Subject: Bench CNC router for our build course

Hello,

We run a community workshop. Each year our members build ten small three-axis CNC routers on a course and then use them at home or here. We need a design for that machine. It will cut wood, plastics and a little aluminium with 6 mm shank cutters.

The cutter should cover at least 240 x 380 mm. Stock is up to 30 mm thick, cut right through with the cutter 35 mm out of its collet. Members also bring panels 400 mm wide and longer than the machine, and work along them in stages, so these must be able to lie through it. Allow for 25 N of cutting force at the collet in any direction. Parts should come out within 0.3 mm. Moves across the bench should reach 50 mm/s. The spindle must not sink when the power is cut, and the machine must find the same zero after switching on.

It is screwed to a bench top 1250 mm square, under a shelf 600 mm up. Two people carry it, so please stay under 30 kg. It gets one 230 V socket with 950 W set aside for everything. Only the spindle may use more than 24 V, and moving metalwork beside its lead must be earthed. The control cabinet is a separate job: bring the low-voltage cables to keyed sockets at the rear, and tell us what the cabinet must supply.

Jobs run for up to two hours, in wood dust and chips. A worn-out spindle should be replaced in minutes without setting the machine up again.

The parts will come from a small prototype workshop that won't make moulds or dies for ten machines. Members assemble with hand tools, so nothing should need welding or shimming by an expert.

Regards,
The course team

---

**Long panels decide the layout**

Two requests pull hardest: panels longer than the machine, and 0.3 mm under 25 N. A moving table would have to carry the whole panel and swing its overhang back and forth. I let the work lie still on the bench and move a gantry over it. The side plates stand 456 mm apart inside, so a 400 mm panel passes, and the lowest part of the carriage is 65 mm above the bench.

The gantry, with everything on it, comes to about 16.4 kg. On plain 20 mm shafts held only at their ends, half of that at mid-span of 800 mm sags 80 x 800³ / (48 x 206,000 x 7,854) = 0.5 mm, which is already over the target. So Y runs on two 20 mm rails supported along their length, with two open ball-bush blocks each, 150 mm between centres. On average a block carries 40 N, against a rating of 860 N.

A screw under the middle would lie where the panel does. One screw at the side would leave the cutter up to 480 mm from it on a 150 mm guide base, so any play in the bushes would show about three times over. I use two screws, 75 mm outside the rails, each with its own motor. Each also has its own home switch, so homing squares the gantry.

**Keeping the cutter still**

The worst case is the collet at its lowest, 3.5 mm above the bench, pushed forward or back. The X shafts lie at 90 and 235 mm, so the lower level takes 25 x 231.5 / 145 = 40 N. With one 16 mm shaft at each level, the shafts let the collet move by nearly 0.2 mm. With two at each level it is about 0.1 mm. I take four shafts, on a rectangle 46 mm deep and 145 mm high, with one housed ball bush on each.

The carriage plate stands between the front and rear shafts. Its thickness fills the space between the blocks: 19 + 8 + 19 = 46 mm. It is therefore faced on both sides to within 0.02 mm, and no shims are needed.

For Z I consider a fixed frame with a sliding spindle. Its overhang stays constant, but its lower end must always stay above stock and clamps, and the spindle must hang below that. Instead the whole frame slides through two housings on the carriage. Two 16 mm rods, 133 mm apart, and two 20 x 20 uprights join an upper and a lower 20 x 40 member. At full depth the collet is 132.5 mm below the lower bushes, and the rods add about 0.02 mm. Rods and uprights are both cut to 295 mm within 0.03 mm, because unequal lengths would bow the rods.

**Plates, profiles and prints**

The side plates, feet, gussets and carriage plate weigh about 5 kg in 6061 aluminium. In steel they would add some 10 kg and break the 30 kg limit. They are milled from plate, which gives the shaft pockets their position in the same set-up. The side plates are 15 mm thick, so that a 5 mm shaft pocket leaves 10 mm under the M6 screw that draws the shaft home.

The more intricate pieces, such as brackets, housings and holders, are printed, since there will be no moulds. Most are PETG. The motor spacers and the router clamp are ASA, which stays stiff at a higher temperature, because two-hour runs warm the motors and the router. Bearing and bush seats are bored after printing. No press fit in plastic works alone: a spacer, collar or cone-point screw also keeps each bearing or bush.

**Screws and motors**

X and Y use 10 mm trapezoidal screws of 8 mm lead: 50 mm/s is then 375 rpm. A 2 mm lead would need 1,500 rpm, where a stepper has lost much of its torque. I take 40% efficiency and use half of the holding torque when running.

- Y: 2π x 0.55 / 0.008 x 0.4 = 173 N at holding torque, so 85 N running per screw. The gantry needs 25 N of cutting plus 16.4 x 0.5 = 8 N to accelerate, and bush drag, shared by two screws.
- X: a 0.42 N m motor gives 65 N running. It needs 25 + 7.1 x 0.5 = 29 N and drag.
- Z: the frame weighs 4.4 kg, so it needs 43 + 25 = 68 N. A 2 mm lead at 25% efficiency gives about 215 N.

The Z lead also answers the power cut. Its slope is 2 / (π x 9) = 0.07, below the usual friction of brass on steel, so it should hold without a brake. An 8 mm lead has a slope of 0.28 and could let the spindle drop.

All four screws have sprung nuts against backlash. The bearing at the motor end takes the thrust. On X and Y the screw has 1 mm of play each way in its tail bearing; the lower end of the Z screw is free.

**Spindle and cables**

A bought trim router with a 65 mm barrel brings its own bearings, switch and collet. Its 710 W leave 240 W for the rest, and a 240 W supply for the steppers would overrun that by its own losses. At holding torque and full speed the four motors give 74 W and, with 1.5 ohm per phase, lose about 22 W in their windings. A supply of 24 V and 6.5 A, or 156 W, is therefore enough; at 85% efficiency it draws 184 W. At full speed the router gives 0.14 N m; 25 N on a 6 mm cutter asks for 25 x 0.003 = 0.075 N m. The clamp's body stays screwed to the frame and only the cap comes off. Six screws pull with 325 N each when set, and their disc springs slow the loss as the plastic creeps. At first that is 1,950 N across the barrel, far more than the cutter can pull.

The router is double insulated, and its cord runs unbroken to its plug. An earth wire joins Z frame, carriage and gantry to the cabinet. The Z motor stands on a printed spacer, which would leave it without earth, so a wire of its own runs from one of its flange screws to the top member. That screw presses the ring terminal against plastic, and a spring washer keeps up the contact as the plastic creeps. The workshop takes the anodising off under the heads of the eight screws that join rods and uprights to the two members, because it would insulate them. Free loops serve X behind the carriage and Z above it, and a drag chain outside the left screw serves Y. A tube across the gantry brings the X motor and X switch cables to the chain. Motor and switch cables end in GX16 sockets in two boxes at the rear. The cabinet must supply 24 V at 6.5 A for four chopper drivers of up to 2 A, four switch inputs at 5 V, an earth bar, a 230 V router outlet behind a 30 mA residual current breaker and an overload relay set to 3.2 A, and a stop button that cuts drivers and router.

**Building and servicing it**

The rails go on the bench first. Each foot takes its gussets, blocks, side plate and Y nut. The shafts go into the right side, the carriage slides on, and the left side closes the gantry. The X blocks are tightened while they sit on their shafts, which line them up. The Z frame is offered to the carriage and closed with its top member, and the housings are tightened from behind. The gantry then runs onto the rails, and the brackets follow, with the bearings, motors and switches of X and Y. The router and the cables come last.

**Check against the request**

- Cutting area: met, 271 x 441 mm after the 4.5 mm kept behind each home switch, against 240 x 380 mm.
- Stock of 30 mm: met. With Z homed, a cutter 35 mm out clears it by 19 mm. Cutting through, the lower member passes only 12 mm above the stock, so hold-down clamps must be low.
- Panels 400 mm wide: met, 456 mm between the plates.
- 50 mm/s with 25 N: to be tested. The thrust suffices on paper, but a stepper's torque falls with speed.
- Within 0.3 mm: to be tested. Shafts and rods use about 0.12 mm; printed pieces, bushes, the end play of the thrust bearings and the flatness of the bench take their share of the rest, which has to be added up before release.
- Spindle stays up: to be tested, with vibration.
- Same zero: to be tested. The steppers run without encoders, so a stalled axis must be homed again.
- Bench and shelf: met, 1,024 x 1,111 mm with the socket boxes on a top 1,250 mm square, and 526 mm high at the top of Z under a shelf at 600 mm.
- Mass: about 25 kg estimated, to be weighed. There is no base frame, so the rails must be aligned again when the machine leaves its bench. As members take it home, this stays open: they need a gauge that sets the rails parallel, and it isn't in the model yet.
- 950 W: met. Router and 24 V supply draw 710 + 184 = 894 W at their ratings, which leaves 56 W for the controller and the contactor.
- 24 V limit and keyed sockets: met. The motors run on 24 V and the switches on 5 V, all through keyed GX16 sockets; only the router's cord carries 230 V.
- Earthing: to be tested. The Z motor has its own wire to the earthed top member, but the rods and uprights reach that member only through their screws, whose heads bear on bared metal. The path to every metal part of the frame has to be measured.
- Two-hour jobs in dust: to be tested, with the heat in the printed clamp and motor spacers. The bushes have end seals, but shafts and screws are bare and need brushing. The Y nut caps leave the rear of each nut open, and a cover there has still to be designed.
- Spindle change: to be tested. The clamp opens with six screws and its body stays in place, but the router's cord must also come out of four clips and the drag chain.
- Hand assembly: met for the machine itself, with screws and light presses. For the rails it isn't shown: how flat the bench must be, so that they need no packing, has to be worked out. Assembly also takes a soldering iron, for the heat-set inserts and the leads, a crimping tool, a small torque wrench for the screws of the Z frame and clamp body, and hot air for the sleeves on the switch tabs.

design.py (build123d, millimetres) builds the pieces and their assembly, and ends with product, the parts list, where each made piece names the folder of its shop programs. Its other words: bodies: what moves as one, the first standing still; joins: how the copies of a body hold; joints: a tree, each at 0 in the pose drawn; stops: copies that meet at the end of a range; couples: gears, screws, belts and cables; followers: pushed along until they touch; cables: drawn only; order: each copy with the way it comes from, and how far; show: about six seconds of the product at work; stands: false if it is held, hung or bolted down; mounted: what a wall, door or bench holds; yearly: how many are made in a year; spec: the ratings, loads, sizes and flows of such a product; drives: what moves each axis; tools: tool points with their payload; unit: two parts of one bought reducer or screw; tolerances: datums, sizes and fits that matter, by piece. Part 1 of 4:

FILE: design.py
"""DIY CNC router: a moving gantry on two supported round rails, screwed to a bench.

X runs across the gantry, Y along the rails (the front is -Y), Z up from the bench.
The whole Z frame, with its rods, motor and spindle, slides through two housings on the X carriage.
"""
import math

from build123d import *


# ---------------------------------------------------------------- screws and holes
CLEAR = {2: 2.4, 3: 3.4, 4: 4.5, 5: 5.5, 6: 6.6}  # clearance holes
SINK = {3: 6.5, 4: 7.5}  # counterbores for cap heads
PITCH = {3: 0.5, 4: 0.7, 5: 0.8, 6: 1}
CORE = {3: 2.5, 4: 3.3, 5: 4.2, 6: 5}  # tap drills
CAP_HEAD = {2: (3.8, 1.5), 3: (5.5, 2.5), 4: (7, 3), 5: (8.5, 4), 6: (10, 5)}  # ISO 4762: head, key
BUTTON_HEAD = {3: (5.7, 1.65, 2), 4: (7.6, 2.2, 2.5), 5: (9.5, 2.75, 3)}  # ISO 7380: head, height, key
TAPPING_HEAD = {2.2: (4.2, 1.83), 2.9: (5.5, 2.41)}
TAPPING_PILOT = {2.2: 1.7, 2.9: 2.3}
INSERT_L = {3: 6, 4: 8, 5: 10}  # heat-set inserts, in holes of d + 1
WASHER = {3: (3.2, 7, 0.5), 4: (4.3, 9, 0.8), 5: (5.3, 10, 1)}  # ISO 7089
HEAD_SINK = 4.2  # depth of the M4 counterbores
TAP_DEEP = 13  # blind threads in edges and ends
TAP_RUN = 2  # the drill goes on so far under a thread
LEAD_IN = 0.5
BENCH_HOLE = 5.5  # for the 5 mm screws that hold the machine down

# ---------------------------------------------------------------- Y rails (SBR20 type)
RAIL_L, RAIL_FRONT = 800, -507
RAIL_D, RAIL_H = 20, 30
RAIL_BASE, RAIL_FLANGE = 45, 8
RAIL_NECK = ((9.7, RAIL_FLANGE), (9.2, 14), (5.5, 21.6))
RAIL_HOLES, RAIL_HOLE_STEP = 32, 150  # bench holes in the flange
BLOCK_W, BLOCK_L, BLOCK_H, BLOCK_HOLES, BLOCK_TAP = 48, 50, 36, 35, 12
BLOCK_BUSH_D, BLOCK_BUSH_L = 32, 42  # LM20UU-OP
DECK = 50  # top of the blocks

# ---------------------------------------------------------------- gantry
SPAN = 456
SIDE_T, SIDE_H, SIDE_BASE, SIDE_TOP = 15, 225, 200, 115
FOOT_T, FOOT_W, FOOT_STRAIGHT, FOOT_TIP = 10, 125, 49, 40
REBATE = 2  # the side plate stands on the foot's edge
FOOT_SCREW_STEP = 35
GUSSET_T, GUSSET_H, GUSSET_W, GUSSET_TOP, GUSSET_TOE, GUSSET_Y = 10, 150, 45, 12, 15, 45
GUSSET_BACK = (56, 96, 136)  # screws above the foot
GUSSET_UNDER = (12, 32)  # screws from below
GUSSET_TAP = 11
SHAFT_D, SHAFT_Y, SHAFT_RISE, SHAFT_STEP = 16, 23, 40, 145
SHAFT_SEAT = 5  # pockets in the side plates
SHAFT_L = SPAN + 2 * SHAFT_SEAT
INNER, OUTER = SPAN / 2, SPAN / 2 + SIDE_T
RAIL_X = OUTER + BLOCK_W / 2
BLOCK_Y = (SIDE_BASE - BLOCK_L) / 2
MID = DECK + SHAFT_RISE + SHAFT_STEP / 2  # height of the X screw and the carriage's middle
SIDE_LEAN = math.atan((SIDE_BASE - SIDE_TOP) / 2 / (SIDE_H - FOOT_T))

# ---------------------------------------------------------------- screw drives
SCREW_D = 10
LEAD, Z_LEAD = 8, 2  # the fine Z screw locks itself
JOURNAL_D, JOURNAL_FLAT, DRIVE_JOURNAL, TAIL_JOURNAL = 8, 3.5, 24, 18
END_FLOAT = 1  # the bearing at the motor takes the thrust; the tail bearing has so much play each way
BEARING_D, BEARING_W, BEARING_INNER = 22, 7, 12.5  # 608
BEARING_SEAT = 4.5  # the rest of the bearing stands out and centres the motor spacer
PRESS, SLIP = 0.08, 0.03  # seats in plastic are bored so much under or over their bearings
BEARING_PASS, RING_STOP = 14, 19  # holes that clear the inner ring
SCREW_PASS = 11
SHIM_D, SHIM_T = 14, 0.5  # DIN 988
NIP = 0.1  # each motor spacer bears on the outer ring of its thrust bearing, so far before it meets its own seat
COLLAR_D, COLLAR_W = 16, 8  # DIN 705
COUPLING_D, COUPLING_L, COUPLING_SET, COUPLING_BORE = 16, 25, 5, 14.2
COUPLING_AT = 11.5  # from the spacer's foot
SET_L = 4
NUT_FLANGE, NUT_FLANGE_T, NUT_FLATS, NUT_HOLES = 27, 4, 17, 22
NUT_BODY, NUT_SPIGOT, NUT_L, NUT_SPRING = 13, 2, 24, 16
MOTOR_S, MOTOR_HOLES, MOTOR_TAP, MOTOR_PILOT, MOTOR_BOSS = 42.3, 31, 4.5, 22, 2  # NEMA 17
MOTOR_SHAFT_D, MOTOR_SHAFT_L, MOTOR_FLAT, MOTOR_FLAT_L = 5, 24, 2, 15
MOTOR_FRONT, MOTOR_REAR, MOTOR_CORNER, MOTOR_EDGE, STATOR_CORNER = 8, 9, 3, 1, 6
MOTOR_L, X_MOTOR_L = 48, 40
PLUG_W, PLUG_T, PLUG_OUT, PLUG_AT = 12, 4.5, 5, 4.5  # JST PH, 6 ways
SPACER_L, KEY_HOLE = 45, 5
PILOT_BORE = MOTOR_PILOT + 0.3
MOTOR_SINK = 3.5  # heads of the X motor's screws

Y_SCREW_X, Y_SCREW_Z = RAIL_X + 75, 26
NUT_BLOCK_W, NUT_BLOCK_L, NUT_CAP_H, NUT_BLOCK_HOLES = 46, 30, 14, (35, 15)
NUT_BLOCK_SEAT, NUT_LUG_W, NUT_LUG_L, NUT_LUG_H, NUT_CAP_HOLES = 8, 31, 19, 9, 39
NUT_POST_W, NUT_POST_END = 11, 30  # meets the rear buffer
BRACKET_H, BRACKET_T, WALL_STEP = 49, 10, 0.5  # the wall stands a little proud of the cheeks
CHEEK_L, CHEEK_FLAT, CHEEK_TOE = 50, 10, 34
FRONT_Y, FRONT_BASE_W, FRONT_GAP = -306, 72, 30
REAR_Y, REAR_WALL, REAR_BASE_W, REAR_GAP = 195, 11, 100, 50
BRACKET_SLOT = 26
Y_THREAD = REAR_Y + REAR_WALL - BEARING_SEAT - (FRONT_Y - BRACKET_T + BEARING_W) - END_FLOAT

X_SCREW_Y = 14.5
TAIL_HOLES, TAIL_T, TAIL_BOSS, TAIL_EAR, TAIL_NUT = 33, 10, 15, 7, 6  # holder outside the left plate
X_THREAD = 2 * OUTER - BEARING_SEAT + TAIL_T - BEARING_W - END_FLOAT

# ---------------------------------------------------------------- carriage
CARRIAGE_X = 6
PLATE_W, PLATE_T, PLATE_UP, PLATE_DOWN, PLATE_R = 170, 8, 103.5, 97.5, 5
X_BLOCK_W, X_BLOCK_L, X_BLOCK_WING, X_BLOCK_T, X_BLOCK_HOLES, X_BLOCK_TAP = 50, 44, 32.5, 38.5, (36, 34), 12  # SC16UU
X_BLOCK_H, X_BLOCK_X, X_BUSH_OUT = SHAFT_Y - PLATE_T / 2, 57, 2
X_BLOCKS = ((1, 1, -1), (-1, 1, 1), (1, -1, 1), (-1, -1, -1))  # right, upper, rear
BUSH_D, BUSH_L, SEAL_D = 28, 37, 23  # LM16UU
GROOVE_D, GROOVE_W, GROOVE_SPAN = 27, 1.6, 26.5  # its two ring grooves
KEEPER_L, KEEPER_TIP = 12, 0.5  # an M3 cone-point screw from behind sits in the inner groove of each Z bush
ROD_X, Z_Y = 66.5, -54
HOUSING_W, HOUSING_H, HOUSING_HOLES, RISER_T = 37, 90, (25, 74), 22
HOUSING_BACK = -Z_Y - PLATE_T / 2 - RISER_T
X_HOLDER_L, X_HOLDER_H, X_HOLDER_BOSS, X_HOLDER_BASE, X_HOLDER_T, X_HOLDER_HOLES = 22, 52, 30, 8, 21, (12, 40)
Z_HOLDER_W, Z_HOLDER_T, Z_HOLDER_TOP, Z_HOLDER_LOW = 48, 10, 102.5, -46  # heights from the carriage's middle; the underside, which stops the Z frame
Z_ARM_W, Z_ARM_TOP, Z_ARM_NOSE = 32, 21.5, 12
Z_HOLDER_HOLES = ((-10, -30.5), (10, -30.5), (0, SHAFT_STEP / 2))

# ---------------------------------------------------------------- Z frame
MODULE, SLOT, SLOT_LIP, SLOT_W, SLOT_DEEP, PROFILE_WEB, PROFILE_R = 20, 6.2, 1.8, 11, 6.1, 1.5, 1.5  # 20 series, slot 6
MEMBER_L, UPRIGHT_L, UPRIGHT_X = 150, 295, 36.5
FRAME_LOW = 105  # top of the lower member
FRAME_TOP = FRAME_LOW + UPRIGHT_L + MODULE
FRAME_HOLES = (-ROD_X, -UPRIGHT_X, UPRIGHT_X, ROD_X)
FRAME_SINK = 10
SPIGOT_D, SPIGOT_L, SPIGOT_PLAY, SPIGOT_ROOT, ROD_TAP = 8, 2.5, 0.04, 0.4, 16  # bored seats in both members keep the rods parallel
Z_SPACER_L, Z_SPACER_FLANGE, Z_SPACER_NOTCH = 46, 6.5, 9
Z_SPACER_HOLES = 33
Z_THREAD, Z_JOURNAL, Z_END_D, Z_END_FLAT = 260, 21.5, 6, 2.5
THRUST_NUT, THRUST_NUT_H, Z_COUPLING_AT = 13, 4, 12.5  # M8 x 1 on the journal: it clamps the inner ring and takes the plunge thrust
Z_SIGHT_AT = 12.5  # hole in a corner of the spacer
CLAMP_R, CLAMP_H, CLAMP_BACK, CLAMP_GAP = 48, 70, 47, 1.5
CLAMP_STEP, CLAMP_BOSS, CLAMP_BOSS_END, CLAMP_SINK = 25, 13, 37, 10.4
CLAMP_SEAT, CLAMP_SCREW_L = -16.5, 65  # the screws of the cap end in inserts in the back of the body
DISC_STACK, DISC_STACK_FREE = (10, 5.2, 2.8), 3.75  # DIN 2093 A 10, as fitted
CLAMP_RIB, CLAMP_CHANNEL = (6, 3), (36, 4)
SPINDLE_Y = Z_Y - MODULE / 2 - CLAMP_BACK
BARREL_D, BARREL_L, BARREL_NECK, BARREL_Z = 65, 88, (63, 9), FRAME_LOW + 1
HEAD_S, HEAD_BOX, HEAD_STEP = 80, (50, 25, 40), (10, 11)
NOSE_D, NOSE_L, COLLET_NUT, COLLET_NUT_H, COLLET_BORE = 16, 16, 20, 12.5, 6
COLLET_D, COLLET_L, COLLET_TAPER, COLLET_OUT, COLLET_LIP = 11.5, 16, 8, 1.5, 1
ARMATURE_D, ARMATURE_L, HEAD_WALL = 36, 55, 2.5
TAB_X, TAB_H, TAB_STEP = -10, 8, 3  # the router's terminals
CORD_Z = 73  # the cord leaves the left side of the spindle's head, above the air inlets
HEAD_Z = BARREL_Z + BARREL_L + BARREL_NECK[1]
TOOL_Z = BARREL_Z - NOSE_L - COLLET_NUT_H

# ---------------------------------------------------------------- home switches and stops, all
SWITCH_L, SWITCH_H, SWITCH_T, SWITCH_BELOW, SWITCH_HOLES, SWITCH_TAB = 19.8, 10.2, 6.4, 2.9, 9.5, 6.4
LEVER_HINGE, LEVER_L, LEVER_W, LEVER_LIFT, LEVER_SWING, PLUNGER_X = (-8.6, 7.6), 16, 3.6, 12.5, 10.5, -2.5
ROLLER_D, ROLLER_RISE = 4.8, 3.4
SWITCH_TABS = (-8, 0.8, 8)  # common, normally open, normally closed
# A dog passes beside each switch. Its ramp trips the roller, which then runs on a flat until the axis meets its stop.
SWITCH_PRESSED = 14.3  # from the holes to the flat: the switch trips at 14.8 and bottoms at 14
SWITCH_SET = 1.5  # slots let each switch be set so far each way; its trip point scatters by 0.8
RAMP_H, RAMP_ANGLE = 3, 30
RAMP_L = RAMP_H / math.tan(math.radians(RAMP_ANGLE))
TRIP_AT, OVERRUN = 5.5, 4.5  # from the middle of the holes to the top of the ramp as it trips, and on to the stop; braking from 50 mm/s takes 2.5
SHEATH_END = 13  # below the holes of a switch, where its cable passes the holder
HOLDER_H, HOLDER_IN, HOLDER_OUT, HOLDER_FLOOR, HOLDER_HOLES, HOLDER_TAP = 30, 5, 26, 4, 20, 7
HOLDER_SWITCH, SHELF_T, SHELF_EDGE = 8.3, 7, 3  # from the holder's screws to the switch's; the shelf that carries it
BUFFER_D, BUFFER_H = 10, 5
HOLDER_X, HOLDER_Z = NUT_BLOCK_W / 2 + SWITCH_PRESSED - HOLDER_SWITCH, 31  # on both sides of the rear bracket, so that one serves left and right
Y_REACH = BUFFER_H + NUT_POST_END - NUT_BLOCK_L / 2 + OVERRUN + TRIP_AT  # from the holder's seat to the middle of the switch
X_REACH = Y_REACH - SWITCH_HOLES  # one hole nearer
X_SWITCH = (PLATE_T / 2 + SWITCH_PRESSED - HOLDER_SWITCH, 23.5)  # its holder on the right plate: behind and above the carriage's middle
X_RAMP_W, X_RAMP_TIP = 6, 1  # in the edge of the carriage plate; the cutter's tip runs beside it, so much deeper
DOG_W, DOG_FLAT, DOG_T, DOG_FLOOR, DOG_TONGUE = 14, 15, 9.5, 3, (5, 6, 1.5)
Z_SWITCH = (Z_Y + DOG_W / 2 + SWITCH_PRESSED, 53)  # high enough for a key to pass over the left housing
FIN_T, FIN_OVER, FIN_NUT = 5, (9, 6), (4, 1.6)  # the fin of the Z nut holder, and the M2 nuts in its grooves
WIRE_HOLE, WIRE_AT = 5, (-Z_ARM_W / 2 - SWITCH_T / 2, Z_SWITCH[1])  # way of the Z switch's cable
Z_STOP_S, Z_DROP = 20, 74  # the stop is set to keep the collet nut 3.5 off the bench; over a sunk bed it slides up for a longer stroke

# ---------------------------------------------------------------- wiring, all
CORD_D, CORD_CORE_D, MOTOR_CABLE_D, SWITCH_CABLE_D, SWITCH_CORE_D, EARTH_D = 6.7, 2.2, 5, 3, 1.1, 3
CLIP_D, CLIP_W, CLIP_T, CLIP_LEGS, CLIP_TAP = 12, 10, 1.2, 2.6, 7
CLIP_REACH = CLIP_D / 2 + 8  # from a P-clip's cable to its screw
CARRIAGE_CLIPS = (92.5, 42.5)
CORD_X, CORD_BEND = -21, 27  # eye of the clip on the Z frame; radius of the router's cord on its way there
CORD_ROUND = (ROD_X + 14, FRAME_TOP - 75)  # the cord goes round the outside of the left rod, clear of the Z switch: it is laid in from the side, with its plug on
STANDOFF_L, STANDOFF_STUD, STANDOFF_TAP = 30, 6, 8  # they hold the bundle behind the shafts and the X screw
EDGE_CLIP_H = 148  # on the rear edge of the left plate, as high as the carriage's clip, so that the loop for X hangs clear of the work
PLATE_EARTH, SIDE_EARTH, FRAME_EARTH_TAP = (22, 92.5), (66, 115), 9
EARTH_WASHER = {4: (8, 4.3, 0.5), 5: (10, 5.3, 0.6)}  # DIN 6798 A
EYE_RING = {3: (6, 3.2), 4: (8.5, 4.3), 5: (9.5, 5.3)}  # ring terminals: ring, hole
SPRING_WASHER = (6.2, 3.1, 0.8)  # DIN 127 B, M3
EYE_T, EYE_NECK, CRIMP_D, CRIMP_L, SLEEVE_D, SLEEVE_L = 0.8, 7.8, 4, 4.8, 4.9, 10.5
TUBE_D, TUBE_WALL, TUBE_PLAY, TUBE_AT = 12, 1, 0.2, (56, 32.5)  # takes the cables of the X motor and X switch across to the left
TUBE_L = SHAFT_L - 0.5
SIDE_WIRE = (64, 115)  # way of the X switch's cable through the right plate
# The drag chain for Y lies outside the left screw, with its bend to the rear. Of its 400 mm the bend takes 151; the front stop asks 236 more, the rear one 210.
CHAIN_W, CHAIN_H, CHAIN_WALL, CHAIN_FLOOR, CHAIN_R, CHAIN_PITCH, CHAIN_LINKS = 40, 20, 5, 2.5, 48, 25, 16
CHAIN_X, CHAIN_FIXED, CHAIN_MOVING, CHAIN_HOLES = 430, 175, 225, (18, 12)  # its lane, the pivots of its two ends, and their screws
CHAIN_DECK = 2 * CHAIN_R  # underside of the upper run
CHAIN_BEND = (CHAIN_LINKS * CHAIN_PITCH - math.pi * CHAIN_R + CHAIN_FIXED + CHAIN_MOVING) / 2
ARM_Y, ARM_KNEE, ARM_ANGLE, ARM_R = 72, 35, 35, 35  # the arm that tows it
ARM_T, ARM_RIB, ARM_FLANGE, ARM_HOLES = 10, (4, 10), (8, 24), (20, 16)
BOX_W, BOX_H, BOX_WALL, BOX_STEP, BOX_END, BOX_X, BOX_Y = 48, 32, 2, 28, 10, 430, 570
WAYS = {1: 2, -1: 4}  # of the right and the left box: Y motor, switches, X motor, Z motor
SOCKET_D, SOCKET_BACK, SOCKET_CUP, GLAND_D, GLAND_H = 16, 7.5, 4.5, 12, 21  # GX16, M12 x 1.5
MAINS_D, MAINS_NOSE, MAINS_BODY, MAINS_SLEEVE, MAINS_PIN, MAINS_APART = 38.5, (36.8, 17.5), 38, 24, (4.8, 19), 19  # CEE 7/17

# ---------------------------------------------------------------- travel, from stop to stop
Y_RANGE = (FRONT_Y + BUFFER_H + NUT_BLOCK_L / 2, REAR_Y - BUFFER_H - NUT_POST_END)
X_RANGE = tuple(s * (INNER - BUFFER_H - PLATE_W / 2) - CARRIAGE_X for s in (-1, 1))
Z_RANGE = (-Z_DROP, MID + Z_HOLDER_LOW - FRAME_LOW)

LOW = (Align.CENTER, Align.CENTER, Align.MIN)
HIGH = (Align.CENTER, Align.CENTER, Align.MAX)
RIGHT, LEFT, REAR, FRONT, UP, DOWN = (1, 0, 0), (-1, 0, 0), (0, 1, 0), (0, -1, 0), (0, 0, 1), (0, 0, -1)
SIDES = (1, -1)  # right, then left


def place(origin, z=UP, x=None):
    """A place at origin, with its own z and x along the given directions."""
    return Plane(origin, x_dir=x or (REAR if abs(z[0]) > 0.99 else RIGHT), z_dir=z).location


def grid(dx, dy, x=0, y=0):
    """The corners of a rectangle about (x, y)."""
    return [(x + i * dx / 2, y + j * dy / 2) for i in (-1, 1) for j in (-1, 1)]


def tapped(places, d, depth):
    """Blind threads down from each place, with the tap drill's run and point under them."""
    r, end = CORE[d] / 2, depth + TAP_RUN
    with BuildPart(mode=Mode.PRIVATE) as hole:
        with BuildSketch(Plane.XZ):
            Polygon((0, 0), (0, -end - 0.6 * r), (r, -end), (r, -depth), (d / 2, -depth), (d / 2, 0), align=None)
        revolve(axis=Axis.Z)
    return [p * hole.part for p in places]


def seat(d, depth):
    """The room of a round seat with its lead-in, down from z = 0."""
    with BuildPart(mode=Mode.PRIVATE) as room:
        with BuildSketch(Plane.XZ):
            Polygon((0, 0), (0, -depth), (d / 2, -depth), (d / 2, -LEAD_IN), (d / 2 + LEAD_IN, 0), align=None)
        revolve(axis=Axis.Z)
    return room.part


# ================================================================ plates
SIDE_OUTLINE = [(-SIDE_BASE / 2, 0), (SIDE_BASE / 2, 0), (SIDE_BASE / 2, FOOT_T), (SIDE_TOP / 2, SIDE_H), (-SIDE_TOP / 2, SIDE_H), (-SIDE_BASE / 2, FOOT_T)]
SHAFT_HOLES = grid(2 * SHAFT_Y, SHAFT_STEP, 0, MID - DECK)
FOOT_EDGE_HOLES = [k * FOOT_SCREW_STEP for k in range(-2, 3)]
SIDE_SUNK_HOLES = [(y, FOOT_T / 2) for y in FOOT_EDGE_HOLES] + [(s * GUSSET_Y, FOOT_T + z) for s in SIDES for z in GUSSET_BACK]
RIGHT_AXIS, LEFT_AXIS = (X_SCREW_Y, MID - DECK), (-X_SCREW_Y, MID - DECK)
X_MOTOR_HOLES = grid(MOTOR_HOLES, MOTOR_HOLES, *RIGHT_AXIS)
TAIL_CROSS = [(LEFT_AXIS[0] + i * TAIL_HOLES / 2, LEFT_AXIS[1] + j * TAIL_HOLES / 2) for i, j in ((-1, 0), (1, 0), (0, -1), (0, 1))]
RIGHT_TUBE, LEFT_TUBE = TUBE_AT, (-TUBE_AT[0], TUBE_AT[1])
X_SWITCH_TAPS = [place((X_SWITCH[0], MID - DECK + X_SWITCH[1] + s * HOLDER_HOLES / 2, 0), DOWN) for s in SIDES]
LEFT_CLIP = place((math.tan(SIDE_LEAN) * (EDGE_CLIP_H - FOOT_T) - SIDE_BASE / 2, EDGE_CLIP_H, SIDE_T / 2),
                  (-math.cos(SIDE_LEAN), math.sin(SIDE_LEAN), 0), (-math.sin(SIDE_LEAN), -math.cos(SIDE_LEAN), 0))
LEFT_EARTH = place((-SIDE_EARTH[0], SIDE_EARTH[1], SIDE_T), UP, REAR)
ARM_TAPS = [place((s * ARM_HOLES[0] / 2 - ARM_Y, CHAIN_DECK + ARM_HOLES[1] - DECK, SIDE_T)) for s in SIDES]
ARM_TAP = 9


def side_plate(tube):
    """What both side plates share. The inner face lies on z = 0."""
    with BuildPart() as plate:
        with BuildSketch():
            Polygon(*SIDE_OUTLINE, align=None)
        extrude(amount=SIDE_T)
        with Locations((0, FOOT_T / 2, SIDE_T)):
            Box(SIDE_BASE, FOOT_T, REBATE, align=HIGH, mode=Mode.SUBTRACT)
        with Locations(*[place((*p, 0), DOWN) for p in SHAFT_HOLES]):
            add(seat(SHAFT_D, SHAFT_SEAT), mode=Mode.SUBTRACT)
            Hole(CLEAR[6] / 2, SIDE_T)
        with Locations(*[place((*p, 0), DOWN) for p in SIDE_SUNK_HOLES]):
            CounterBoreHole(CLEAR[4] / 2, SINK[4] / 2, HEAD_SINK, SIDE_T)
        with Locations(place((*tube, 0), DOWN)):
            add(seat(TUBE_D + TUBE_PLAY, SHAFT_SEAT), mode=Mode.SUBTRACT)
        with Locations((*tube, SIDE_T)):
            add(seat(TUBE_D - 2 * TUBE_WALL, SIDE_T), mode=Mode.SUBTRACT)
    return plate.part


def make_right_side_plate():
    with BuildPart() as plate:
        add(side_plate(RIGHT_TUBE))
        with Locations((*RIGHT_AXIS, SIDE_T)):
            add(seat(BEARING_D, BEARING_SEAT), mode=Mode.SUBTRACT)
            Hole(BEARING_PASS / 2, SIDE_T)
        with Locations(*[place((*p, 0), DOWN) for p in X_MOTOR_HOLES]):
            CounterBoreHole(CLEAR[3] / 2, SINK[3] / 2, MOTOR_SINK, SIDE_T)
        with Locations(place((*SIDE_WIRE, 0), DOWN), place((*SIDE_WIRE, SIDE_T))):
            CounterSinkHole(WIRE_HOLE / 2, WIRE_HOLE / 2 + LEAD_IN, SIDE_T, 90)
        add(tapped(X_SWITCH_TAPS, 3, HOLDER_TAP), mode=Mode.SUBTRACT)
    return plate.part


def make_left_side_plate():
    with BuildPart() as plate:
        add(side_plate(LEFT_TUBE))
        with Locations(LEFT_AXIS):
            Hole(SCREW_PASS / 2)
        with Locations(*TAIL_CROSS):
            Hole(CLEAR[4] / 2)
        add(tapped([LEFT_CLIP, LEFT_EARTH], 4, CLIP_TAP) + tapped(ARM_TAPS, 4, ARM_TAP), mode=Mode.SUBTRACT)
    return plate.part


FOOT_OUTLINE = [(-REBATE, -SIDE_BASE / 2), (FOOT_STRAIGHT, -SIDE_BASE / 2), (FOOT_W, -FOOT_TIP / 2), (FOOT_W, FOOT_TIP / 2), (FOOT_STRAIGHT, SIDE_BASE / 2), (-REBATE, SIDE_BASE / 2)]
FOOT_BLOCK_HOLES = [p for s in SIDES for p in grid(BLOCK_HOLES, BLOCK_HOLES, BLOCK_W / 2, s * BLOCK_Y)]
FOOT_NUT_HOLES = grid(*NUT_BLOCK_HOLES, Y_SCREW_X - OUTER)
FOOT_GUSSET_HOLES = [(x, s * GUSSET_Y) for s in SIDES for x in GUSSET_UNDER]


def make_foot():
    with BuildPart() as foot:
        with BuildSketch():
            Polygon(*FOOT_OUTLINE, align=None)
            with Locations(*FOOT_BLOCK_HOLES):
                Circle(CLEAR[6] / 2, mode=Mode.SUBTRACT)
        extrude(amount=FOOT_T)
        with Locations(*[place((*p, 0), DOWN) for p in FOOT_GUSSET_HOLES], *[place((*p, FOOT_T)) for p in FOOT_NUT_HOLES]):
            CounterBoreHole(CLEAR[4] / 2, SINK[4] / 2, HEAD_SINK, FOOT_T)
        add(tapped([place((-REBATE, y, FOOT_T / 2), LEFT) for y in FOOT_EDGE_HOLES], 4, TAP_DEEP), mode=Mode.SUBTRACT)
    return foot.part


GUSSET_OUTLINE = [(0, 0), (GUSSET_W, 0), (GUSSET_W, GUSSET_TOE), (GUSSET_TOP, GUSSET_H), (0, GUSSET_H)]
GUSSET_TAPS = [place((0, y, GUSSET_T / 2), LEFT) for y in GUSSET_BACK] + [place((x, 0, GUSSET_T / 2), FRONT) for x in GUSSET_UNDER]


def make_gusset():
    with BuildPart() as gusset:
        with BuildSketch():
            Polygon(*GUSSET_OUTLINE, align=None)
        extrude(amount=GUSSET_T)
        add(tapped(GUSSET_TAPS[:3], 4, GUSSET_TAP) + tapped(GUSSET_TAPS[3:], 4, TAP_DEEP), mode=Mode.SUBTRACT)
    return gusset.part


PLATE_BLOCK_HOLES = [grid(*X_BLOCK_HOLES[::-1], i * X_BLOCK_X, j * SHAFT_STEP / 2) for i, j, _ in X_BLOCKS]
PLATE_HOUSING_HOLES = [p for s in SIDES for p in grid(*HOUSING_HOLES, s * ROD_X)]
PLATE_HOLDER_HOLES = grid(*X_HOLDER_HOLES, X_HOLDER_L / 2)
PLATE_CLIP_HOLES = [(0, z) for z in CARRIAGE_CLIPS]
PLATE_RAMP = (PLATE_W / 2 + X_RAMP_TIP * RAMP_L / RAMP_H, X_SWITCH[1])


def make_carriage_plate():
    """The rear face lies on z = 0. Both faces are milled: the thickness sets the front blocks to the rear ones."""
    with BuildPart() as plate:
        with BuildSketch():
            with Locations((0, (PLATE_UP - PLATE_DOWN) / 2)):
                RectangleRounded(PLATE_W, PLATE_UP + PLATE_DOWN, PLATE_R)
            for holes, d in ((sum(PLATE_BLOCK_HOLES, PLATE_HOUSING_HOLES), CLEAR[5]), (Z_HOLDER_HOLES, CLEAR[4]),
                             (PLATE_HOLDER_HOLES + PLATE_CLIP_HOLES + [PLATE_EARTH], 4)):  # the last are M4
                with Locations(*holes):
                    Circle(d / 2, mode=Mode.SUBTRACT)
        extrude(amount=PLATE_T)
        with Locations(place((*WIRE_AT, 0), DOWN), place((*WIRE_AT, PLATE_T))):
            CounterSinkHole(WIRE_HOLE / 2, WIRE_HOLE / 2 + LEAD_IN, PLATE_T, 90)
        with BuildSketch():  # ramp for the roller of the X switch
            with Locations(PLATE_RAMP):
                SlotCenterToCenter(X_RAMP_W, 2 * (PLATE_RAMP[0] - PLATE_W / 2 + RAMP_L), rotation=90)
        extrude(amount=RAMP_H + X_RAMP_TIP / 2, taper=90 - RAMP_ANGLE, mode=Mode.SUBTRACT)
    return plate.part


def make_housing_spacer():
    with BuildPart() as spacer:
        with BuildSketch():
            Rectangle(HOUSING_W, HOUSING_H)
            with GridLocations(*HOUSING_HOLES, 2, 2):
                Circle(CLEAR[5] / 2, mode=Mode.SUBTRACT)
        extrude(amount=RISER_T)
    return spacer.part


# ================================================================ shafts and profiles
SHAFT_CHAMFER, SPIGOT_CHAMFER = 0.8, 0.3


def make_x_shaft():
    """Ground h6 shafting, tapped at both ends."""
    with BuildPart() as shaft:
        Cylinder(SHAFT_D / 2, SHAFT_L, align=LOW)
        chamfer(shaft.edges().filter_by(GeomType.CIRCLE), SHAFT_CHAMFER)
        add(tapped([place((0, 0, 0), DOWN), place((0, 0, SHAFT_L))], 6, TAP_DEEP), mode=Mode.SUBTRACT)
    return shaft.part


def make_z_rod():
    """Ground h6 shafting with a tapped spigot at each end. The lower shoulder lies on z = 0."""
    ends = [place((0, 0, -SPIGOT_L), DOWN), place((0, 0, UPRIGHT_L + SPIGOT_L))]
    with BuildPart() as rod:
        Cylinder(SHAFT_D / 2, UPRIGHT_L, align=LOW)
        chamfer(rod.edges().filter_by(GeomType.CIRCLE), SHAFT_CHAMFER)
        with Locations(*ends):
            Cylinder((SPIGOT_D - SPIGOT_PLAY) / 2, SPIGOT_L, align=HIGH)
        fillet(rod.edges().filter_by(GeomType.CIRCLE).group_by(SortBy.RADIUS)[0].sort_by(Axis.Z)[1:3], SPIGOT_ROOT)
        levels = rod.edges().group_by(Axis.Z)
        chamfer(levels[0] + levels[-1], SPIGOT_CHAMFER)
        add(tapped(ends, 5, ROD_TAP), mode=Mode.SUBTRACT)
    return rod.part


def make_cable_tube():
    return ring(TUBE_D, TUBE_D - 2 * TUBE_WALL, TUBE_L)


def make_z_stop():
    with BuildPart() as stop:
        Box(Z_STOP_S, Z_STOP_S, Z_STOP_S, align=LOW)
        Hole(CLEAR[5] / 2)
    return stop.part


def profile_section(cells):
    """Section of a slotted profile of one or two cells, which lie along x."""
    half, core = MODULE / 2, MODULE / 2 - SLOT_DEEP
    skew, lip = PROFILE_WEB / math.sqrt(2), half - SLOT_LIP
    flank = [(SLOT / 2, half), (SLOT / 2, lip), (SLOT_W / 2, lip), (SLOT_W / 2, SLOT_W / 2 + skew), (core - skew, core)]
    centres = [(k - (cells - 1) / 2) * MODULE for k in range(cells)]
    slots = [Location((x, 0), turn) for x in centres for turn in (0, 180)] + [Location((centres[0], 0), 90), Location((centres[-1], 0), -90)]
    with BuildSketch() as section:
        RectangleRounded(cells * MODULE, MODULE, PROFILE_R)
        with Locations(*slots):
            Polygon(*flank[::-1], *[(-x, y) for x, y in flank], align=None, mode=Mode.SUBTRACT)
        with Locations(*[(x, 0) for x in centres]):
            Circle(CORE[5] / 2, mode=Mode.SUBTRACT)
        if cells == 2:  # the hollow between the cores
            neck = half - SLOT_W / 2 - SLOT_LIP
            quarter = [(SLOT_DEEP, core - skew), (neck, half - neck - skew), (neck, lip)]
            upper = quarter + [(-x, y) for x, y in quarter[::-1]]
            Polygon(*upper, *[(-x, -y) for x, y in upper], align=None, mode=Mode.SUBTRACT)
    return section.sketch


BODY_SCREWS = [(CLAMP_H + s * CLAMP_STEP) / 2 for s in SIDES]  # heights of the screws that hold the clamp's body from behind


def make_z_upright():
    with BuildPart() as upright:
        extrude(profile_section(1), amount=UPRIGHT_L)
        with Locations(place((0, 0, 0), DOWN), place((0, 0, UPRIGHT_L))):
            Hole(5 / 2, TAP_DEEP)  # M5 in the core
        with Locations(*[place((0, MODULE / 2, z), REAR) for z in BODY_SCREWS]):
            CounterBoreHole(CLEAR[5] / 2, FRAME_SINK / 2, SLOT_DEEP, MODULE)
    return upright.part


def make_top_member():
    with BuildPart() as member:
        extrude(Plane.YZ * profile_section(2), amount=MEMBER_L / 2, both=True)
        Hole(BEARING_PASS / 2)
        with Locations(*[(x, 0) for x in FRAME_HOLES]):
            Hole(CLEAR[5] / 2)
        with GridLocations(Z_SPACER_HOLES, 0, 2, 1):
            Hole(CLEAR[4] / 2)
        with Locations(*[place((s * ROD_X, 0, -MODULE / 2), DOWN) for s in SIDES]):
            add(seat(SPIGOT_D, SPIGOT_L + LEAD_IN), mode=Mode.SUBTRACT)
        with Locations(place((-MEMBER_L / 2, MODULE / 2, 0), LEFT)):
            Hole(5 / 2, FRAME_EARTH_TAP)  # M5 in the core for the earth wire
    return member.part


def make_lower_member():
    """Rods and uprights stand on its rear slot, so that it passes the lower X block."""
    with BuildPart() as member:
        extrude(Plane.YZ * profile_section(2), amount=MEMBER_L / 2, both=True)
        with Locations(*[place((x, MODULE / 2, -MODULE / 2), DOWN) for x in FRAME_HOLES]):
            CounterBoreHole(CLEAR[5] / 2, FRAME_SINK / 2, SLOT_DEEP, MODULE)
        with Locations(*[(s * ROD_X, MODULE / 2, MODULE / 2) for s in SIDES]):
            add(seat(SPIGOT_D, SPIGOT_L + LEAD_IN), mode=Mode.SUBTRACT)
    return member.part


# ================================================================ printed pieces
KEEPER_HOLES = [place((0, HOUSING_BACK, s * (HOUSING_H - BUSH_L - GROOVE_SPAN + GROOVE_W) / 2), REAR) for s in SIDES]


def make_z_housing():
    with BuildPart() as housing:
        with BuildSketch():
            Circle(HOUSING_W / 2)
            Rectangle(HOUSING_W, HOUSING_BACK, align=(Align.CENTER, Align.MIN))
        extrude(amount=HOUSING_H / 2, both=True)
        r, step = (BUSH_D - PRESS) / 2, HOUSING_H / 2 - BUSH_L
        with BuildSketch(Plane.XZ):  # a seat for a bush at each end, and a shoulder between them
            half = [(r - 1, step - 0.5), (r, step + 0.5), (r, HOUSING_H / 2 - LEAD_IN), (r + LEAD_IN, HOUSING_H / 2), (0, HOUSING_H / 2)]
            Polygon(*half, *[(x, -z) for x, z in half[::-1]], align=None)
        revolve(axis=Axis.Z, mode=Mode.SUBTRACT)
        with Locations(*[place((x, HOUSING_BACK, z), REAR) for x, z in grid(*HOUSING_HOLES)]):
            Hole(6 / 2, INSERT_L[5] + 2)
        with Locations(*KEEPER_HOLES):
            CounterBoreHole(CLEAR[3] / 2, 4 / 2, INSERT_L[3] + 2, HOUSING_BACK)
    return housing.part


CLAMP_HOLES = [(s * UPRIGHT_X, CLAMP_H / 2 + k * CLAMP_STEP) for s in SIDES for k in (-1, 0, 1)]
BODY_HOLES = [(s * UPRIGHT_X, z) for s in SIDES for z in BODY_SCREWS]


def make_clamp_body():
    with BuildPart() as body:
        with BuildSketch():
            with Locations((0, CLAMP_GAP / 2)):
                Rectangle(2 * CLAMP_R, CLAMP_BACK - CLAMP_GAP / 2, align=(Align.CENTER, Align.MIN))
            with Locations(*[(s * (UPRIGHT_X - MODULE / 2 - 0.2 - CLAMP_RIB[0] / 2), CLAMP_BACK) for s in SIDES]):
                Rectangle(*CLAMP_RIB, align=(Align.CENTER, Align.MIN))  # ribs that set it between the uprights
            with Locations((0, CLAMP_BACK)):
                Rectangle(*CLAMP_CHANNEL, align=(Align.CENTER, Align.MAX), mode=Mode.SUBTRACT)  # room for the Z nut holder
            Circle(BARREL_D / 2, mode=Mode.SUBTRACT)
        extrude(amount=CLAMP_H)
        with BuildSketch(Plane.XZ):  # teardrop holes, which print without support
            with Locations(*CLAMP_HOLES):
                Circle(CLEAR[5] / 2)
                Rectangle(CLEAR[5] / 2, CLEAR[5] / 2, rotation=45, align=(Align.MIN, Align.MIN))
        extrude(amount=INSERT_L[5] - CLAMP_BACK, mode=Mode.SUBTRACT)
        for holes, depth in ((CLAMP_HOLES, INSERT_L[5]), (BODY_HOLES, INSERT_L[5] + 2)):
            with Locations(*[place((x, CLAMP_BACK, z), REAR) for x, z in holes]):
                Hole(6 / 2, depth)
    return body.part


def make_clamp_cap():
    with BuildPart() as cap:
        with BuildSketch():
            Circle(CLAMP_R)
        extrude(amount=CLAMP_H)
        with Locations(*[place((x, 0, z), FRONT) for x, z in CLAMP_HOLES]):
            Cylinder(CLAMP_BOSS / 2, CLAMP_BOSS_END, align=LOW)
        Cylinder(BARREL_D / 2, CLAMP_H, align=LOW, mode=Mode.SUBTRACT)
        split(bisect_by=Plane.XZ.offset(CLAMP_GAP / 2), keep=Keep.TOP)
        with Locations(*[place((x, -CLAMP_R, z), FRONT) for x, z in CLAMP_HOLES]):
            CounterBoreHole(CLEAR[5] / 2, CLAMP_SINK / 2, CLAMP_R + CLAMP_SEAT, CLAMP_R)
    return cap.part


def spacer_bore(length, bearing):
    """The inside of a motor spacer: the bearing's seat at the foot, room for the coupling, the motor's pilot."""
    r, stop, pilot = (BEARING_D + SLIP) / 2, RING_STOP / 2, PILOT_BORE / 2
    with BuildPart(mode=Mode.PRIVATE) as bore:
        with BuildSketch(Plane.XZ):
            Polygon((0, NIP), (r + LEAD_IN, NIP), (r, NIP + LEAD_IN), (r, bearing), (stop, bearing), (stop, bearing + 2), (pilot, bearing + 5),
                    (pilot, length - LEAD_IN), (pilot + LEAD_IN, length), (0, length), align=None)
        revolve(axis=Axis.Z)
    return bore.part


def make_motor_spacer():
    with BuildPart() as spacer:
        with BuildSketch(Plane.XY.offset(NIP)) as section:
            Rectangle(MOTOR_S, MOTOR_S)
            chamfer(section.vertices(), MOTOR_CORNER)
            with GridLocations(MOTOR_HOLES, MOTOR_HOLES, 2, 2):
                Circle(CLEAR[3] / 2, mode=Mode.SUBTRACT)
        extrude(amount=SPACER_L - NIP)
        add(spacer_bore(SPACER_L, BEARING_W - BEARING_SEAT), mode=Mode.SUBTRACT)
        with Locations(place((MOTOR_S / 2, 0, COUPLING_AT + COUPLING_L - COUPLING_SET), RIGHT)):
            Hole(KEY_HOLE / 2, MOTOR_S / 2)  # for the key of the coupling
    return spacer.part


def make_z_motor_spacer():
    with BuildPart() as spacer:
        with Locations((0, 0, NIP)):
            Box(MOTOR_S, MOTOR_S, Z_SPACER_L - NIP, align=LOW)
        chamfer(spacer.edges().filter_by(Axis.Z), MOTOR_CORNER)
        with GridLocations(MOTOR_S - Z_SPACER_NOTCH, MOTOR_S - Z_SPACER_NOTCH, 2, 2):
            Box(Z_SPACER_NOTCH, Z_SPACER_NOTCH, Z_SPACER_L - Z_SPACER_FLANGE, align=LOW, mode=Mode.SUBTRACT)
        with GridLocations(MOTOR_HOLES, MOTOR_HOLES, 2, 2):
            Hole(CLEAR[3] / 2)
        add(spacer_bore(Z_SPACER_L, BEARING_W), mode=Mode.SUBTRACT)
        with Locations(place((0, 0, Z_SIGHT_AT), (1, -1, 0), UP)):
            Cylinder(KEY_HOLE / 2, MOTOR_S, align=LOW, mode=Mode.SUBTRACT)
        with Locations(place((0, MOTOR_S / 2, Z_COUPLING_AT + COUPLING_L - COUPLING_SET), REAR)):
            Hole(KEY_HOLE / 2, MOTOR_S / 2)  # for the key of the coupling
        with Locations(*[place((s * Z_SPACER_HOLES / 2, 0, NIP), DOWN) for s in SIDES]):
            Hole(5 / 2, INSERT_L[4] + 4)
    return spacer.part


def make_y_nut_block():
    """The split lies on z = 0. The nut's flange is screwed from behind to two lugs, which hang into the cap."""
    height, side, rear = DECK - Y_SCREW_Z, NUT_BLOCK_W / 2, NUT_BLOCK_L / 2
    half = [(side, -rear), (side, rear), (side - RAMP_H, rear + RAMP_L)]  # with a ramp for the roller of the Y switch
    with BuildPart() as block:
        with BuildSketch():
            Polygon(*half, *[(-x, y) for x, y in half[::-1]], align=None)
        extrude(amount=height)
        with Locations((0, 0, height)):
            Box(NUT_POST_W, NUT_POST_END, NUT_POST_W, align=(Align.CENTER, Align.MIN, Align.MAX))
            with GridLocations(*NUT_BLOCK_HOLES, 2, 2):
                Hole(5 / 2, INSERT_L[4] + 2)
        with Locations((0, NUT_BLOCK_SEAT)):
            Box(NUT_LUG_W, NUT_LUG_L, NUT_LUG_H, align=(Align.CENTER, Align.MAX, Align.MAX))
            Box(NUT_FLANGE + 2, NUT_POST_END, NUT_LUG_H, align=(Align.CENTER, Align.MIN, Align.MIN), mode=Mode.SUBTRACT)
        for width, depth in ((SCREW_PASS, NUT_BLOCK_L), (NUT_BODY + 0.3, NUT_SPIGOT + 0.5)):  # both are open downward
            with BuildSketch(Plane.XZ.offset(-NUT_BLOCK_SEAT)):
                with Locations((0, -NUT_LUG_H / 2)):
                    SlotCenterToCenter(NUT_LUG_H, width, rotation=90)
            extrude(amount=depth, mode=Mode.SUBTRACT)
        with Locations(*[place((s * NUT_HOLES / 2, NUT_BLOCK_SEAT, 0), REAR) for s in SIDES]):
            Hole(4 / 2, INSERT_L[3] + 2)
        with Locations(*[place((s * NUT_CAP_HOLES / 2, 0, 0), DOWN) for s in SIDES]):
            Hole(TAPPING_PILOT[2.9] / 2, 10)
    return block.part


def make_y_nut_cap():
    """It keeps chips off the nut, and carries no thrust. The split lies on z = 0."""
    with BuildPart() as cap:
        Box(NUT_BLOCK_W, NUT_BLOCK_L, NUT_CAP_H, align=HIGH)
        with Locations((0, NUT_BLOCK_SEAT - NUT_LUG_L - 0.4)):
            Box(NUT_LUG_W + 0.8, NUT_BLOCK_L, NUT_LUG_H + 0.5, align=(Align.CENTER, Align.MIN, Align.MAX), mode=Mode.SUBTRACT)
        Cylinder(SCREW_PASS / 2, NUT_BLOCK_L, rotation=(90, 0, 0), mode=Mode.SUBTRACT)
        with GridLocations(NUT_CAP_HOLES, 0, 2, 1):
            Hole(CLEAR[3] / 2)
    return cap.part


def bracket(wall, gap):
    """Wall and cheeks of a screw bracket. The face toward the gantry lies on y = 0, the cheeks at +y."""
    with BuildPart() as part:
        Box(gap + 2 * (BRACKET_T + WALL_STEP), wall, BRACKET_H, align=(Align.CENTER, Align.MIN, Align.MIN))
        with BuildSketch(*[Plane.YZ.offset(s * (gap + BRACKET_T) / 2) for s in SIDES]):
            Polygon((wall, 0), (wall + CHEEK_L, 0), (wall + CHEEK_L, CHEEK_TOE), (wall + CHEEK_FLAT, BRACKET_H), (wall, BRACKET_H), align=None)
        extrude(amount=BRACKET_T / 2, both=True)
    return part.part


def bench_slots(wall, gap):
    """Slots beside the cheeks: the rear brackets slide on them to square the gantry, the front ones to set the tail bearing's play."""
    with BuildSketch() as slots:
        with Locations(*[(s * (gap / 2 + BRACKET_T + BENCH_HOLE), wall + CHEEK_L / 2) for s in SIDES]):
            SlotOverall(BRACKET_SLOT, BENCH_HOLE, rotation=90)
    return slots.sketch


def make_front_bracket():
    with BuildPart() as part:
        add(bracket(BRACKET_T, FRONT_GAP))
        with Locations((0, BRACKET_T)):
            Box(FRONT_BASE_W, CHEEK_L, BRACKET_T, align=(Align.CENTER, Align.MIN, Align.MIN))
        extrude(bench_slots(BRACKET_T, FRONT_GAP), amount=BRACKET_T, mode=Mode.SUBTRACT)
        with Locations(place((0, BRACKET_T, Y_SCREW_Z), REAR)):
            add(seat(BEARING_D - PRESS, BEARING_W), mode=Mode.SUBTRACT)
            Hole(BEARING_PASS / 2, BRACKET_T)
    return part.part


def make_rear_bracket():
    with BuildPart() as part:
        add(bracket(REAR_WALL, REAR_GAP))
        with GridLocations((REAR_BASE_W + REAR_GAP) / 2, 0, 2, 1):
            Box((REAR_BASE_W - REAR_GAP) / 2, REAR_WALL + CHEEK_L, BRACKET_T, align=(Align.CENTER, Align.MIN, Align.MIN))
        extrude(bench_slots(REAR_WALL, REAR_GAP), amount=BRACKET_T, mode=Mode.SUBTRACT)
        with Locations(place((0, REAR_WALL, Y_SCREW_Z), REAR)):
            add(seat(BEARING_D - PRESS, BEARING_SEAT), mode=Mode.SUBTRACT)
            Hole(BEARING_PASS / 2, REAR_WALL)
            with GridLocations(MOTOR_HOLES, MOTOR_HOLES, 2, 2):
                Hole(CLEAR[3] / 2, REAR_WALL)
        with Locations(*[place((x, 0, z), FRONT) for x, z in grid(2 * HOLDER_X, HOLDER_HOLES, 0, HOLDER_Z)]):
            Hole(TAPPING_PILOT[2.9] / 2, REAR_WALL)
    return part.part


def make_switch_holder():
    """Carries an X or Y home switch on a shelf. It seats on z = 0, the dog passes at -x, and its slots set it toward the dog."""
    pilots = [X_REACH - SWITCH_HOLES / 2, Y_REACH - SWITCH_HOLES / 2, Y_REACH + SWITCH_HOLES / 2]
    with BuildPart() as holder:
        with BuildSketch():
            with Locations(((HOLDER_OUT - HOLDER_IN) / 2, 0)):
                Rectangle(HOLDER_IN + HOLDER_OUT, HOLDER_H)
            with GridLocations(0, HOLDER_HOLES, 1, 2):
                SlotCenterToCenter(2 * SWITCH_SET, CLEAR[3], mode=Mode.SUBTRACT)
        extrude(amount=HOLDER_FLOOR)
        with Locations((HOLDER_OUT, -SWITCH_T / 2)):
            Box(HOLDER_OUT - HOLDER_SWITCH + SHELF_EDGE, SHELF_T, Y_REACH + SWITCH_L / 2, align=(Align.MAX, Align.MAX, Align.MIN))
        with Locations(*[place((HOLDER_SWITCH, -SWITCH_T / 2, z), REAR) for z in pilots]):
            Hole(TAPPING_PILOT[2.2] / 2, SHELF_T)
        with Locations(*[place((HOLDER_SWITCH + SHEATH_END, -SWITCH_T / 2, z), REAR) for z in (X_REACH, Y_REACH)]):
            Hole(WIRE_HOLE / 2, SHELF_T)
    return holder.part


DOG_CORNER = DOG_FLAT - (DOG_FLAT + RAMP_L) / 2  # top of the ramp, from the dog's screw


def make_z_dog():
    """Trips the Z switch. It seats on z = 0, with two tongues in the slot of the left upright; the ramp leads at +x."""
    tail, side = DOG_CORNER - DOG_FLAT, DOG_W / 2
    with BuildPart() as dog:
        with BuildSketch():
            Polygon((tail, -side), (DOG_CORNER, -side), (-tail, RAMP_H - side), (-tail, side), (tail, side), align=None)
        extrude(amount=DOG_T)
        with GridLocations(-2 * tail - DOG_TONGUE[0], 0, 2, 1):
            Box(*DOG_TONGUE, align=HIGH)
        with Locations((0, 0, DOG_T)):
            CounterBoreHole(CLEAR[4] / 2, (WASHER[4][1] + 0.5) / 2, DOG_T - DOG_FLOOR, DOG_T)
    return dog.part


ARM_REACH = CHAIN_X - OUTER
ARM_TURN = (ARM_REACH - ARM_KNEE) * math.tan(math.radians(ARM_ANGLE))
ARM_INSERTS = [(s * CHAIN_HOLES[0] / 2 - ARM_REACH, CHAIN_MOVING - CHAIN_HOLES[1] - ARM_Y) for s in SIDES]


def make_chain_arm():
    """A channel that leads the cables from the left plate, at x = 0, to the moving end of the drag chain. Its floor lies on z = 0."""
    mouth = CHAIN_MOVING - CHAIN_PITCH - ARM_Y
    with BuildLine() as lane:
        FilletPolyline((0, 0), (-ARM_KNEE, 0), (-ARM_REACH, ARM_TURN), (-ARM_REACH, mouth), radius=ARM_R)
    with BuildPart() as arm:
        with BuildSketch(Plane.YZ):
            Rectangle(CHAIN_W, ARM_T, align=(Align.CENTER, Align.MAX))
            with GridLocations(CHAIN_W - ARM_RIB[0], 0, 2, 1):
                Rectangle(*ARM_RIB, align=(Align.CENTER, Align.MIN))
        sweep(path=lane.line)
        with Locations((-ARM_REACH, mouth)):
            Box(CHAIN_W, CHAIN_PITCH, ARM_T, align=(Align.CENTER, Align.MIN, Align.MAX))
        Box(ARM_FLANGE[0], CHAIN_W, ARM_FLANGE[1], align=(Align.MAX, Align.CENTER, Align.MIN))
        with Locations(*[place((0, s * ARM_HOLES[0] / 2, ARM_HOLES[1]), RIGHT) for s in SIDES]):
            Hole(CLEAR[4] / 2, ARM_FLANGE[0])
        with Locations(*ARM_INSERTS):
            Hole(5 / 2, ARM_T)
    return arm.part

def make_x_nut_holder():
    """The screw runs along z; the nut seats on the upper end, the carriage plate lies at -y."""
    floor = PLATE_T / 2 - X_SCREW_Y
    with BuildPart() as holder:
        with BuildSketch():
            with Locations((0, floor)):
                Rectangle(X_HOLDER_H, X_HOLDER_BASE, align=(Align.CENTER, Align.MIN))
                Rectangle(X_HOLDER_BOSS, X_HOLDER_T, align=(Align.CENTER, Align.MIN))
        extrude(amount=X_HOLDER_L)
        with Locations((0, 0, X_HOLDER_L)):
            add(seat(NUT_BODY + 0.3, X_HOLDER_L), mode=Mode.SUBTRACT)
            with GridLocations(NUT_HOLES, 0, 2, 1):
                Hole(4 / 2, INSERT_L[3] + 2)
        with Locations(*[place((x, floor, z), FRONT) for z, x in PLATE_HOLDER_HOLES]):
            Hole(CLEAR[4] / 2, X_HOLDER_BASE)
    return holder.part


def make_z_nut_holder():
    """A plate on the carriage, which lies on z = 0, with an arm that carries the nut between the uprights, and a fin for the Z switch."""
    reach, switch = -Z_Y - PLATE_T / 2, -Z_SWITCH[0] - PLATE_T / 2
    with BuildPart() as holder:
        with Locations((0, Z_HOLDER_LOW)):
            Box(Z_HOLDER_W, Z_HOLDER_TOP - Z_HOLDER_LOW, Z_HOLDER_T, align=(Align.CENTER, Align.MIN, Align.MIN))
            Box(Z_ARM_W, Z_ARM_TOP - Z_HOLDER_LOW, reach + Z_ARM_NOSE, align=(Align.CENTER, Align.MIN, Align.MIN))
        with Locations(place((0, Z_ARM_TOP, reach), REAR)):
            add(seat(NUT_BODY + 0.3, Z_ARM_TOP - Z_HOLDER_LOW), mode=Mode.SUBTRACT)
            with GridLocations(NUT_HOLES, 0, 2, 1):
                Hole(4 / 2, INSERT_L[3] + 2)
        with Locations(*[place((*p, 0), DOWN) for p in Z_HOLDER_HOLES]):
            Hole(5 / 2, Z_HOLDER_T)
        with Locations(WIRE_AT):
            Hole(WIRE_HOLE / 2)
        with Locations((-Z_ARM_W / 2, Z_ARM_TOP)):
            Box(FIN_T, Z_SWITCH[1] + FIN_OVER[0] - Z_ARM_TOP, switch + FIN_OVER[1], align=Align.MIN)
        for width, depth, play in ((CLEAR[2], FIN_T, 0), (FIN_NUT[0] + 0.2, FIN_NUT[1], 1)):  # slots, and grooves that keep the nuts from turning
            with BuildSketch(Plane.YZ.offset(FIN_T - Z_ARM_W / 2)):
                with Locations(*[(Z_SWITCH[1] + s * SWITCH_HOLES / 2, switch) for s in SIDES]):
                    SlotCenterToCenter(2 * SWITCH_SET + play, width, rotation=90)
            extrude(amount=-depth, mode=Mode.SUBTRACT)
    return holder.part


def make_x_bearing_holder():
    with BuildPart() as holder:
        with BuildSketch():
            Circle(TAIL_BOSS)
            SlotCenterToCenter(TAIL_HOLES, 2 * TAIL_EAR)
        extrude(amount=TAIL_T)
        with Locations((0, 0, TAIL_T)):
            add(seat(BEARING_D - PRESS, BEARING_W), mode=Mode.SUBTRACT)
            Hole(BEARING_PASS / 2)
            with GridLocations(TAIL_HOLES, 0, 2, 1):
                Hole(CLEAR[4] / 2)
        with BuildSketch(Plane.XY.offset(TAIL_T)):  # traps for two M4 lock nuts
            with GridLocations(TAIL_HOLES, 0, 2, 1):
                RegularPolygon(7.2 / 2, 6, major_radius=False, rotation=30)
        extrude(amount=-TAIL_NUT, mode=Mode.SUBTRACT)
    return holder.part


def connector_box(ways):
    """A hood over the 24 V and 5 V sockets: glands in the wall at +x, and a socket opposite each."""
    room = ways * BOX_STEP
    with BuildPart() as box:
        with BuildSketch():
            RectangleRounded(BOX_W, room + 2 * BOX_WALL, 4)
            SlotOverall(room + 2 * (BOX_WALL + BOX_END), BOX_END + 2, rotation=90)
            with GridLocations(0, room + 2 * BOX_WALL + BOX_END - 2, 1, 2):
                Circle(BENCH_HOLE / 2, mode=Mode.SUBTRACT)
        extrude(amount=BOX_H)
        with BuildSketch():
            RectangleRounded(BOX_W - 2 * BOX_WALL, room, 2)
        extrude(amount=BOX_H - BOX_WALL, mode=Mode.SUBTRACT)
        for k in range(ways):
            for wall, d in ((RIGHT, GLAND_D), (LEFT, SOCKET_D)):
                with Locations(place((wall[0] * BOX_W / 2, (k + 0.5) * BOX_STEP - room / 2, BOX_H / 2), wall)):
                    Hole(d / 2 + 0.25, BOX_WALL)
    return box.part


def make_right_connector_box():
    return connector_box(WAYS[1])


def make_left_connector_box():
    return connector_box(WAYS[-1])


# ================================================================ bought guides
def make_rail_support():
    half = [(RAIL_BASE / 2, 0), (RAIL_BASE / 2, RAIL_FLANGE), *RAIL_NECK]
    with BuildPart() as support:
        with BuildSketch(Plane.XZ):
            Polygon(*half, *[(-x, z) for x, z in half[::-1]], align=None)
            with Locations((0, RAIL_H)):
                Circle(RAIL_D / 2, mode=Mode.SUBTRACT)
        extrude(amount=RAIL_L / 2, both=True)
        with GridLocations(RAIL_HOLES, RAIL_HOLE_STEP, 2, 6):
            Hole(BENCH_HOLE / 2)
    return support.part


def make_rail_shaft():
    with BuildPart() as shaft:
        with Locations(place((0, 0, RAIL_H), REAR)):
            Cylinder(RAIL_D / 2, RAIL_L)
        chamfer(shaft.edges().filter_by(GeomType.CIRCLE), LEAD_IN)
    return shaft.part


def block_mouth():
    """The opening of a rail block, about the shaft's centre."""
    low = DECK - BLOCK_H - RAIL_H
    with BuildSketch(Plane.XZ) as mouth:
        Polygon((-11, low), (11, low), (2.5, 0), (-2.5, 0), align=None)
    return mouth.sketch


def make_rail_block():
    top = DECK - RAIL_H
    with BuildPart() as block:
        with BuildSketch(Plane.XZ):
            with Locations((0, top)):
                Rectangle(BLOCK_W, BLOCK_H, align=(Align.CENTER, Align.MAX))
                Rectangle(21, 2, mode=Mode.SUBTRACT)  # relief between the seats
            with Locations(*[(s * BLOCK_W / 2, top - 5) for s in SIDES]):
                Rectangle(1.5, 1, mode=Mode.SUBTRACT)  # groove under the locating edge
            Circle(RAIL_D / 2 + 0.3, mode=Mode.SUBTRACT)
        extrude(amount=BLOCK_L / 2, both=True)
        Cylinder(BLOCK_BUSH_D / 2, BLOCK_BUSH_L, rotation=(90, 0, 0), mode=Mode.SUBTRACT)
        extrude(block_mouth(), amount=BLOCK_L / 2, both=True, mode=Mode.SUBTRACT)
        with Locations(*[(*p, top) for p in grid(BLOCK_HOLES, BLOCK_HOLES)]):
            Hole(6 / 2, BLOCK_TAP)
    return block.part


def make_rail_bush():
    with BuildPart() as bush:
        with BuildSketch(Plane.XZ):
            Circle(BLOCK_BUSH_D / 2)
            Circle(RAIL_D / 2 + 0.02, mode=Mode.SUBTRACT)
        extrude(amount=BLOCK_BUSH_L / 2, both=True)
        extrude(block_mouth(), amount=BLOCK_L / 2, both=True, mode=Mode.SUBTRACT)
    return bush.part


def make_x_block():
    half = [(X_BLOCK_W / 2, 0), (X_BLOCK_W / 2, X_BLOCK_WING), (12.5, X_BLOCK_WING), (10, X_BLOCK_T)]
    with BuildPart() as block:
        with BuildSketch(Plane.XZ):
            Polygon(*half, *[(-x, z) for x, z in half[::-1]], align=None)
            with Locations((0, X_BLOCK_H)):
                Circle(BUSH_D / 2, mode=Mode.SUBTRACT)
        extrude(amount=X_BLOCK_L / 2, both=True)
        with Locations(*[place((*p, 0), DOWN) for p in grid(*X_BLOCK_HOLES)]):
            CounterBoreHole(4.3 / 2, 5 / 2, X_BLOCK_TAP, X_BLOCK_T)
    return block.part


def ball_bush(length):
    with BuildPart() as bush:
        Cylinder(BUSH_D / 2, length)
        chamfer(bush.edges().filter_by(GeomType.CIRCLE), 0.56)
        with Locations(place((0, 0, length / 2)), place((0, 0, -length / 2), DOWN)):
            Hole(SEAL_D / 2, 1.5)
        Hole(SHAFT_D / 2 + 0.02)
    return bush.part


def bush_seals(length):
    with BuildPart() as seals:
        with Locations((0, 0, length / 2 - 1), (0, 0, 1 - length / 2)):
            Cylinder(SEAL_D / 2, 1)
        Hole(SHAFT_D / 2 + 0.1)
    return seals.part
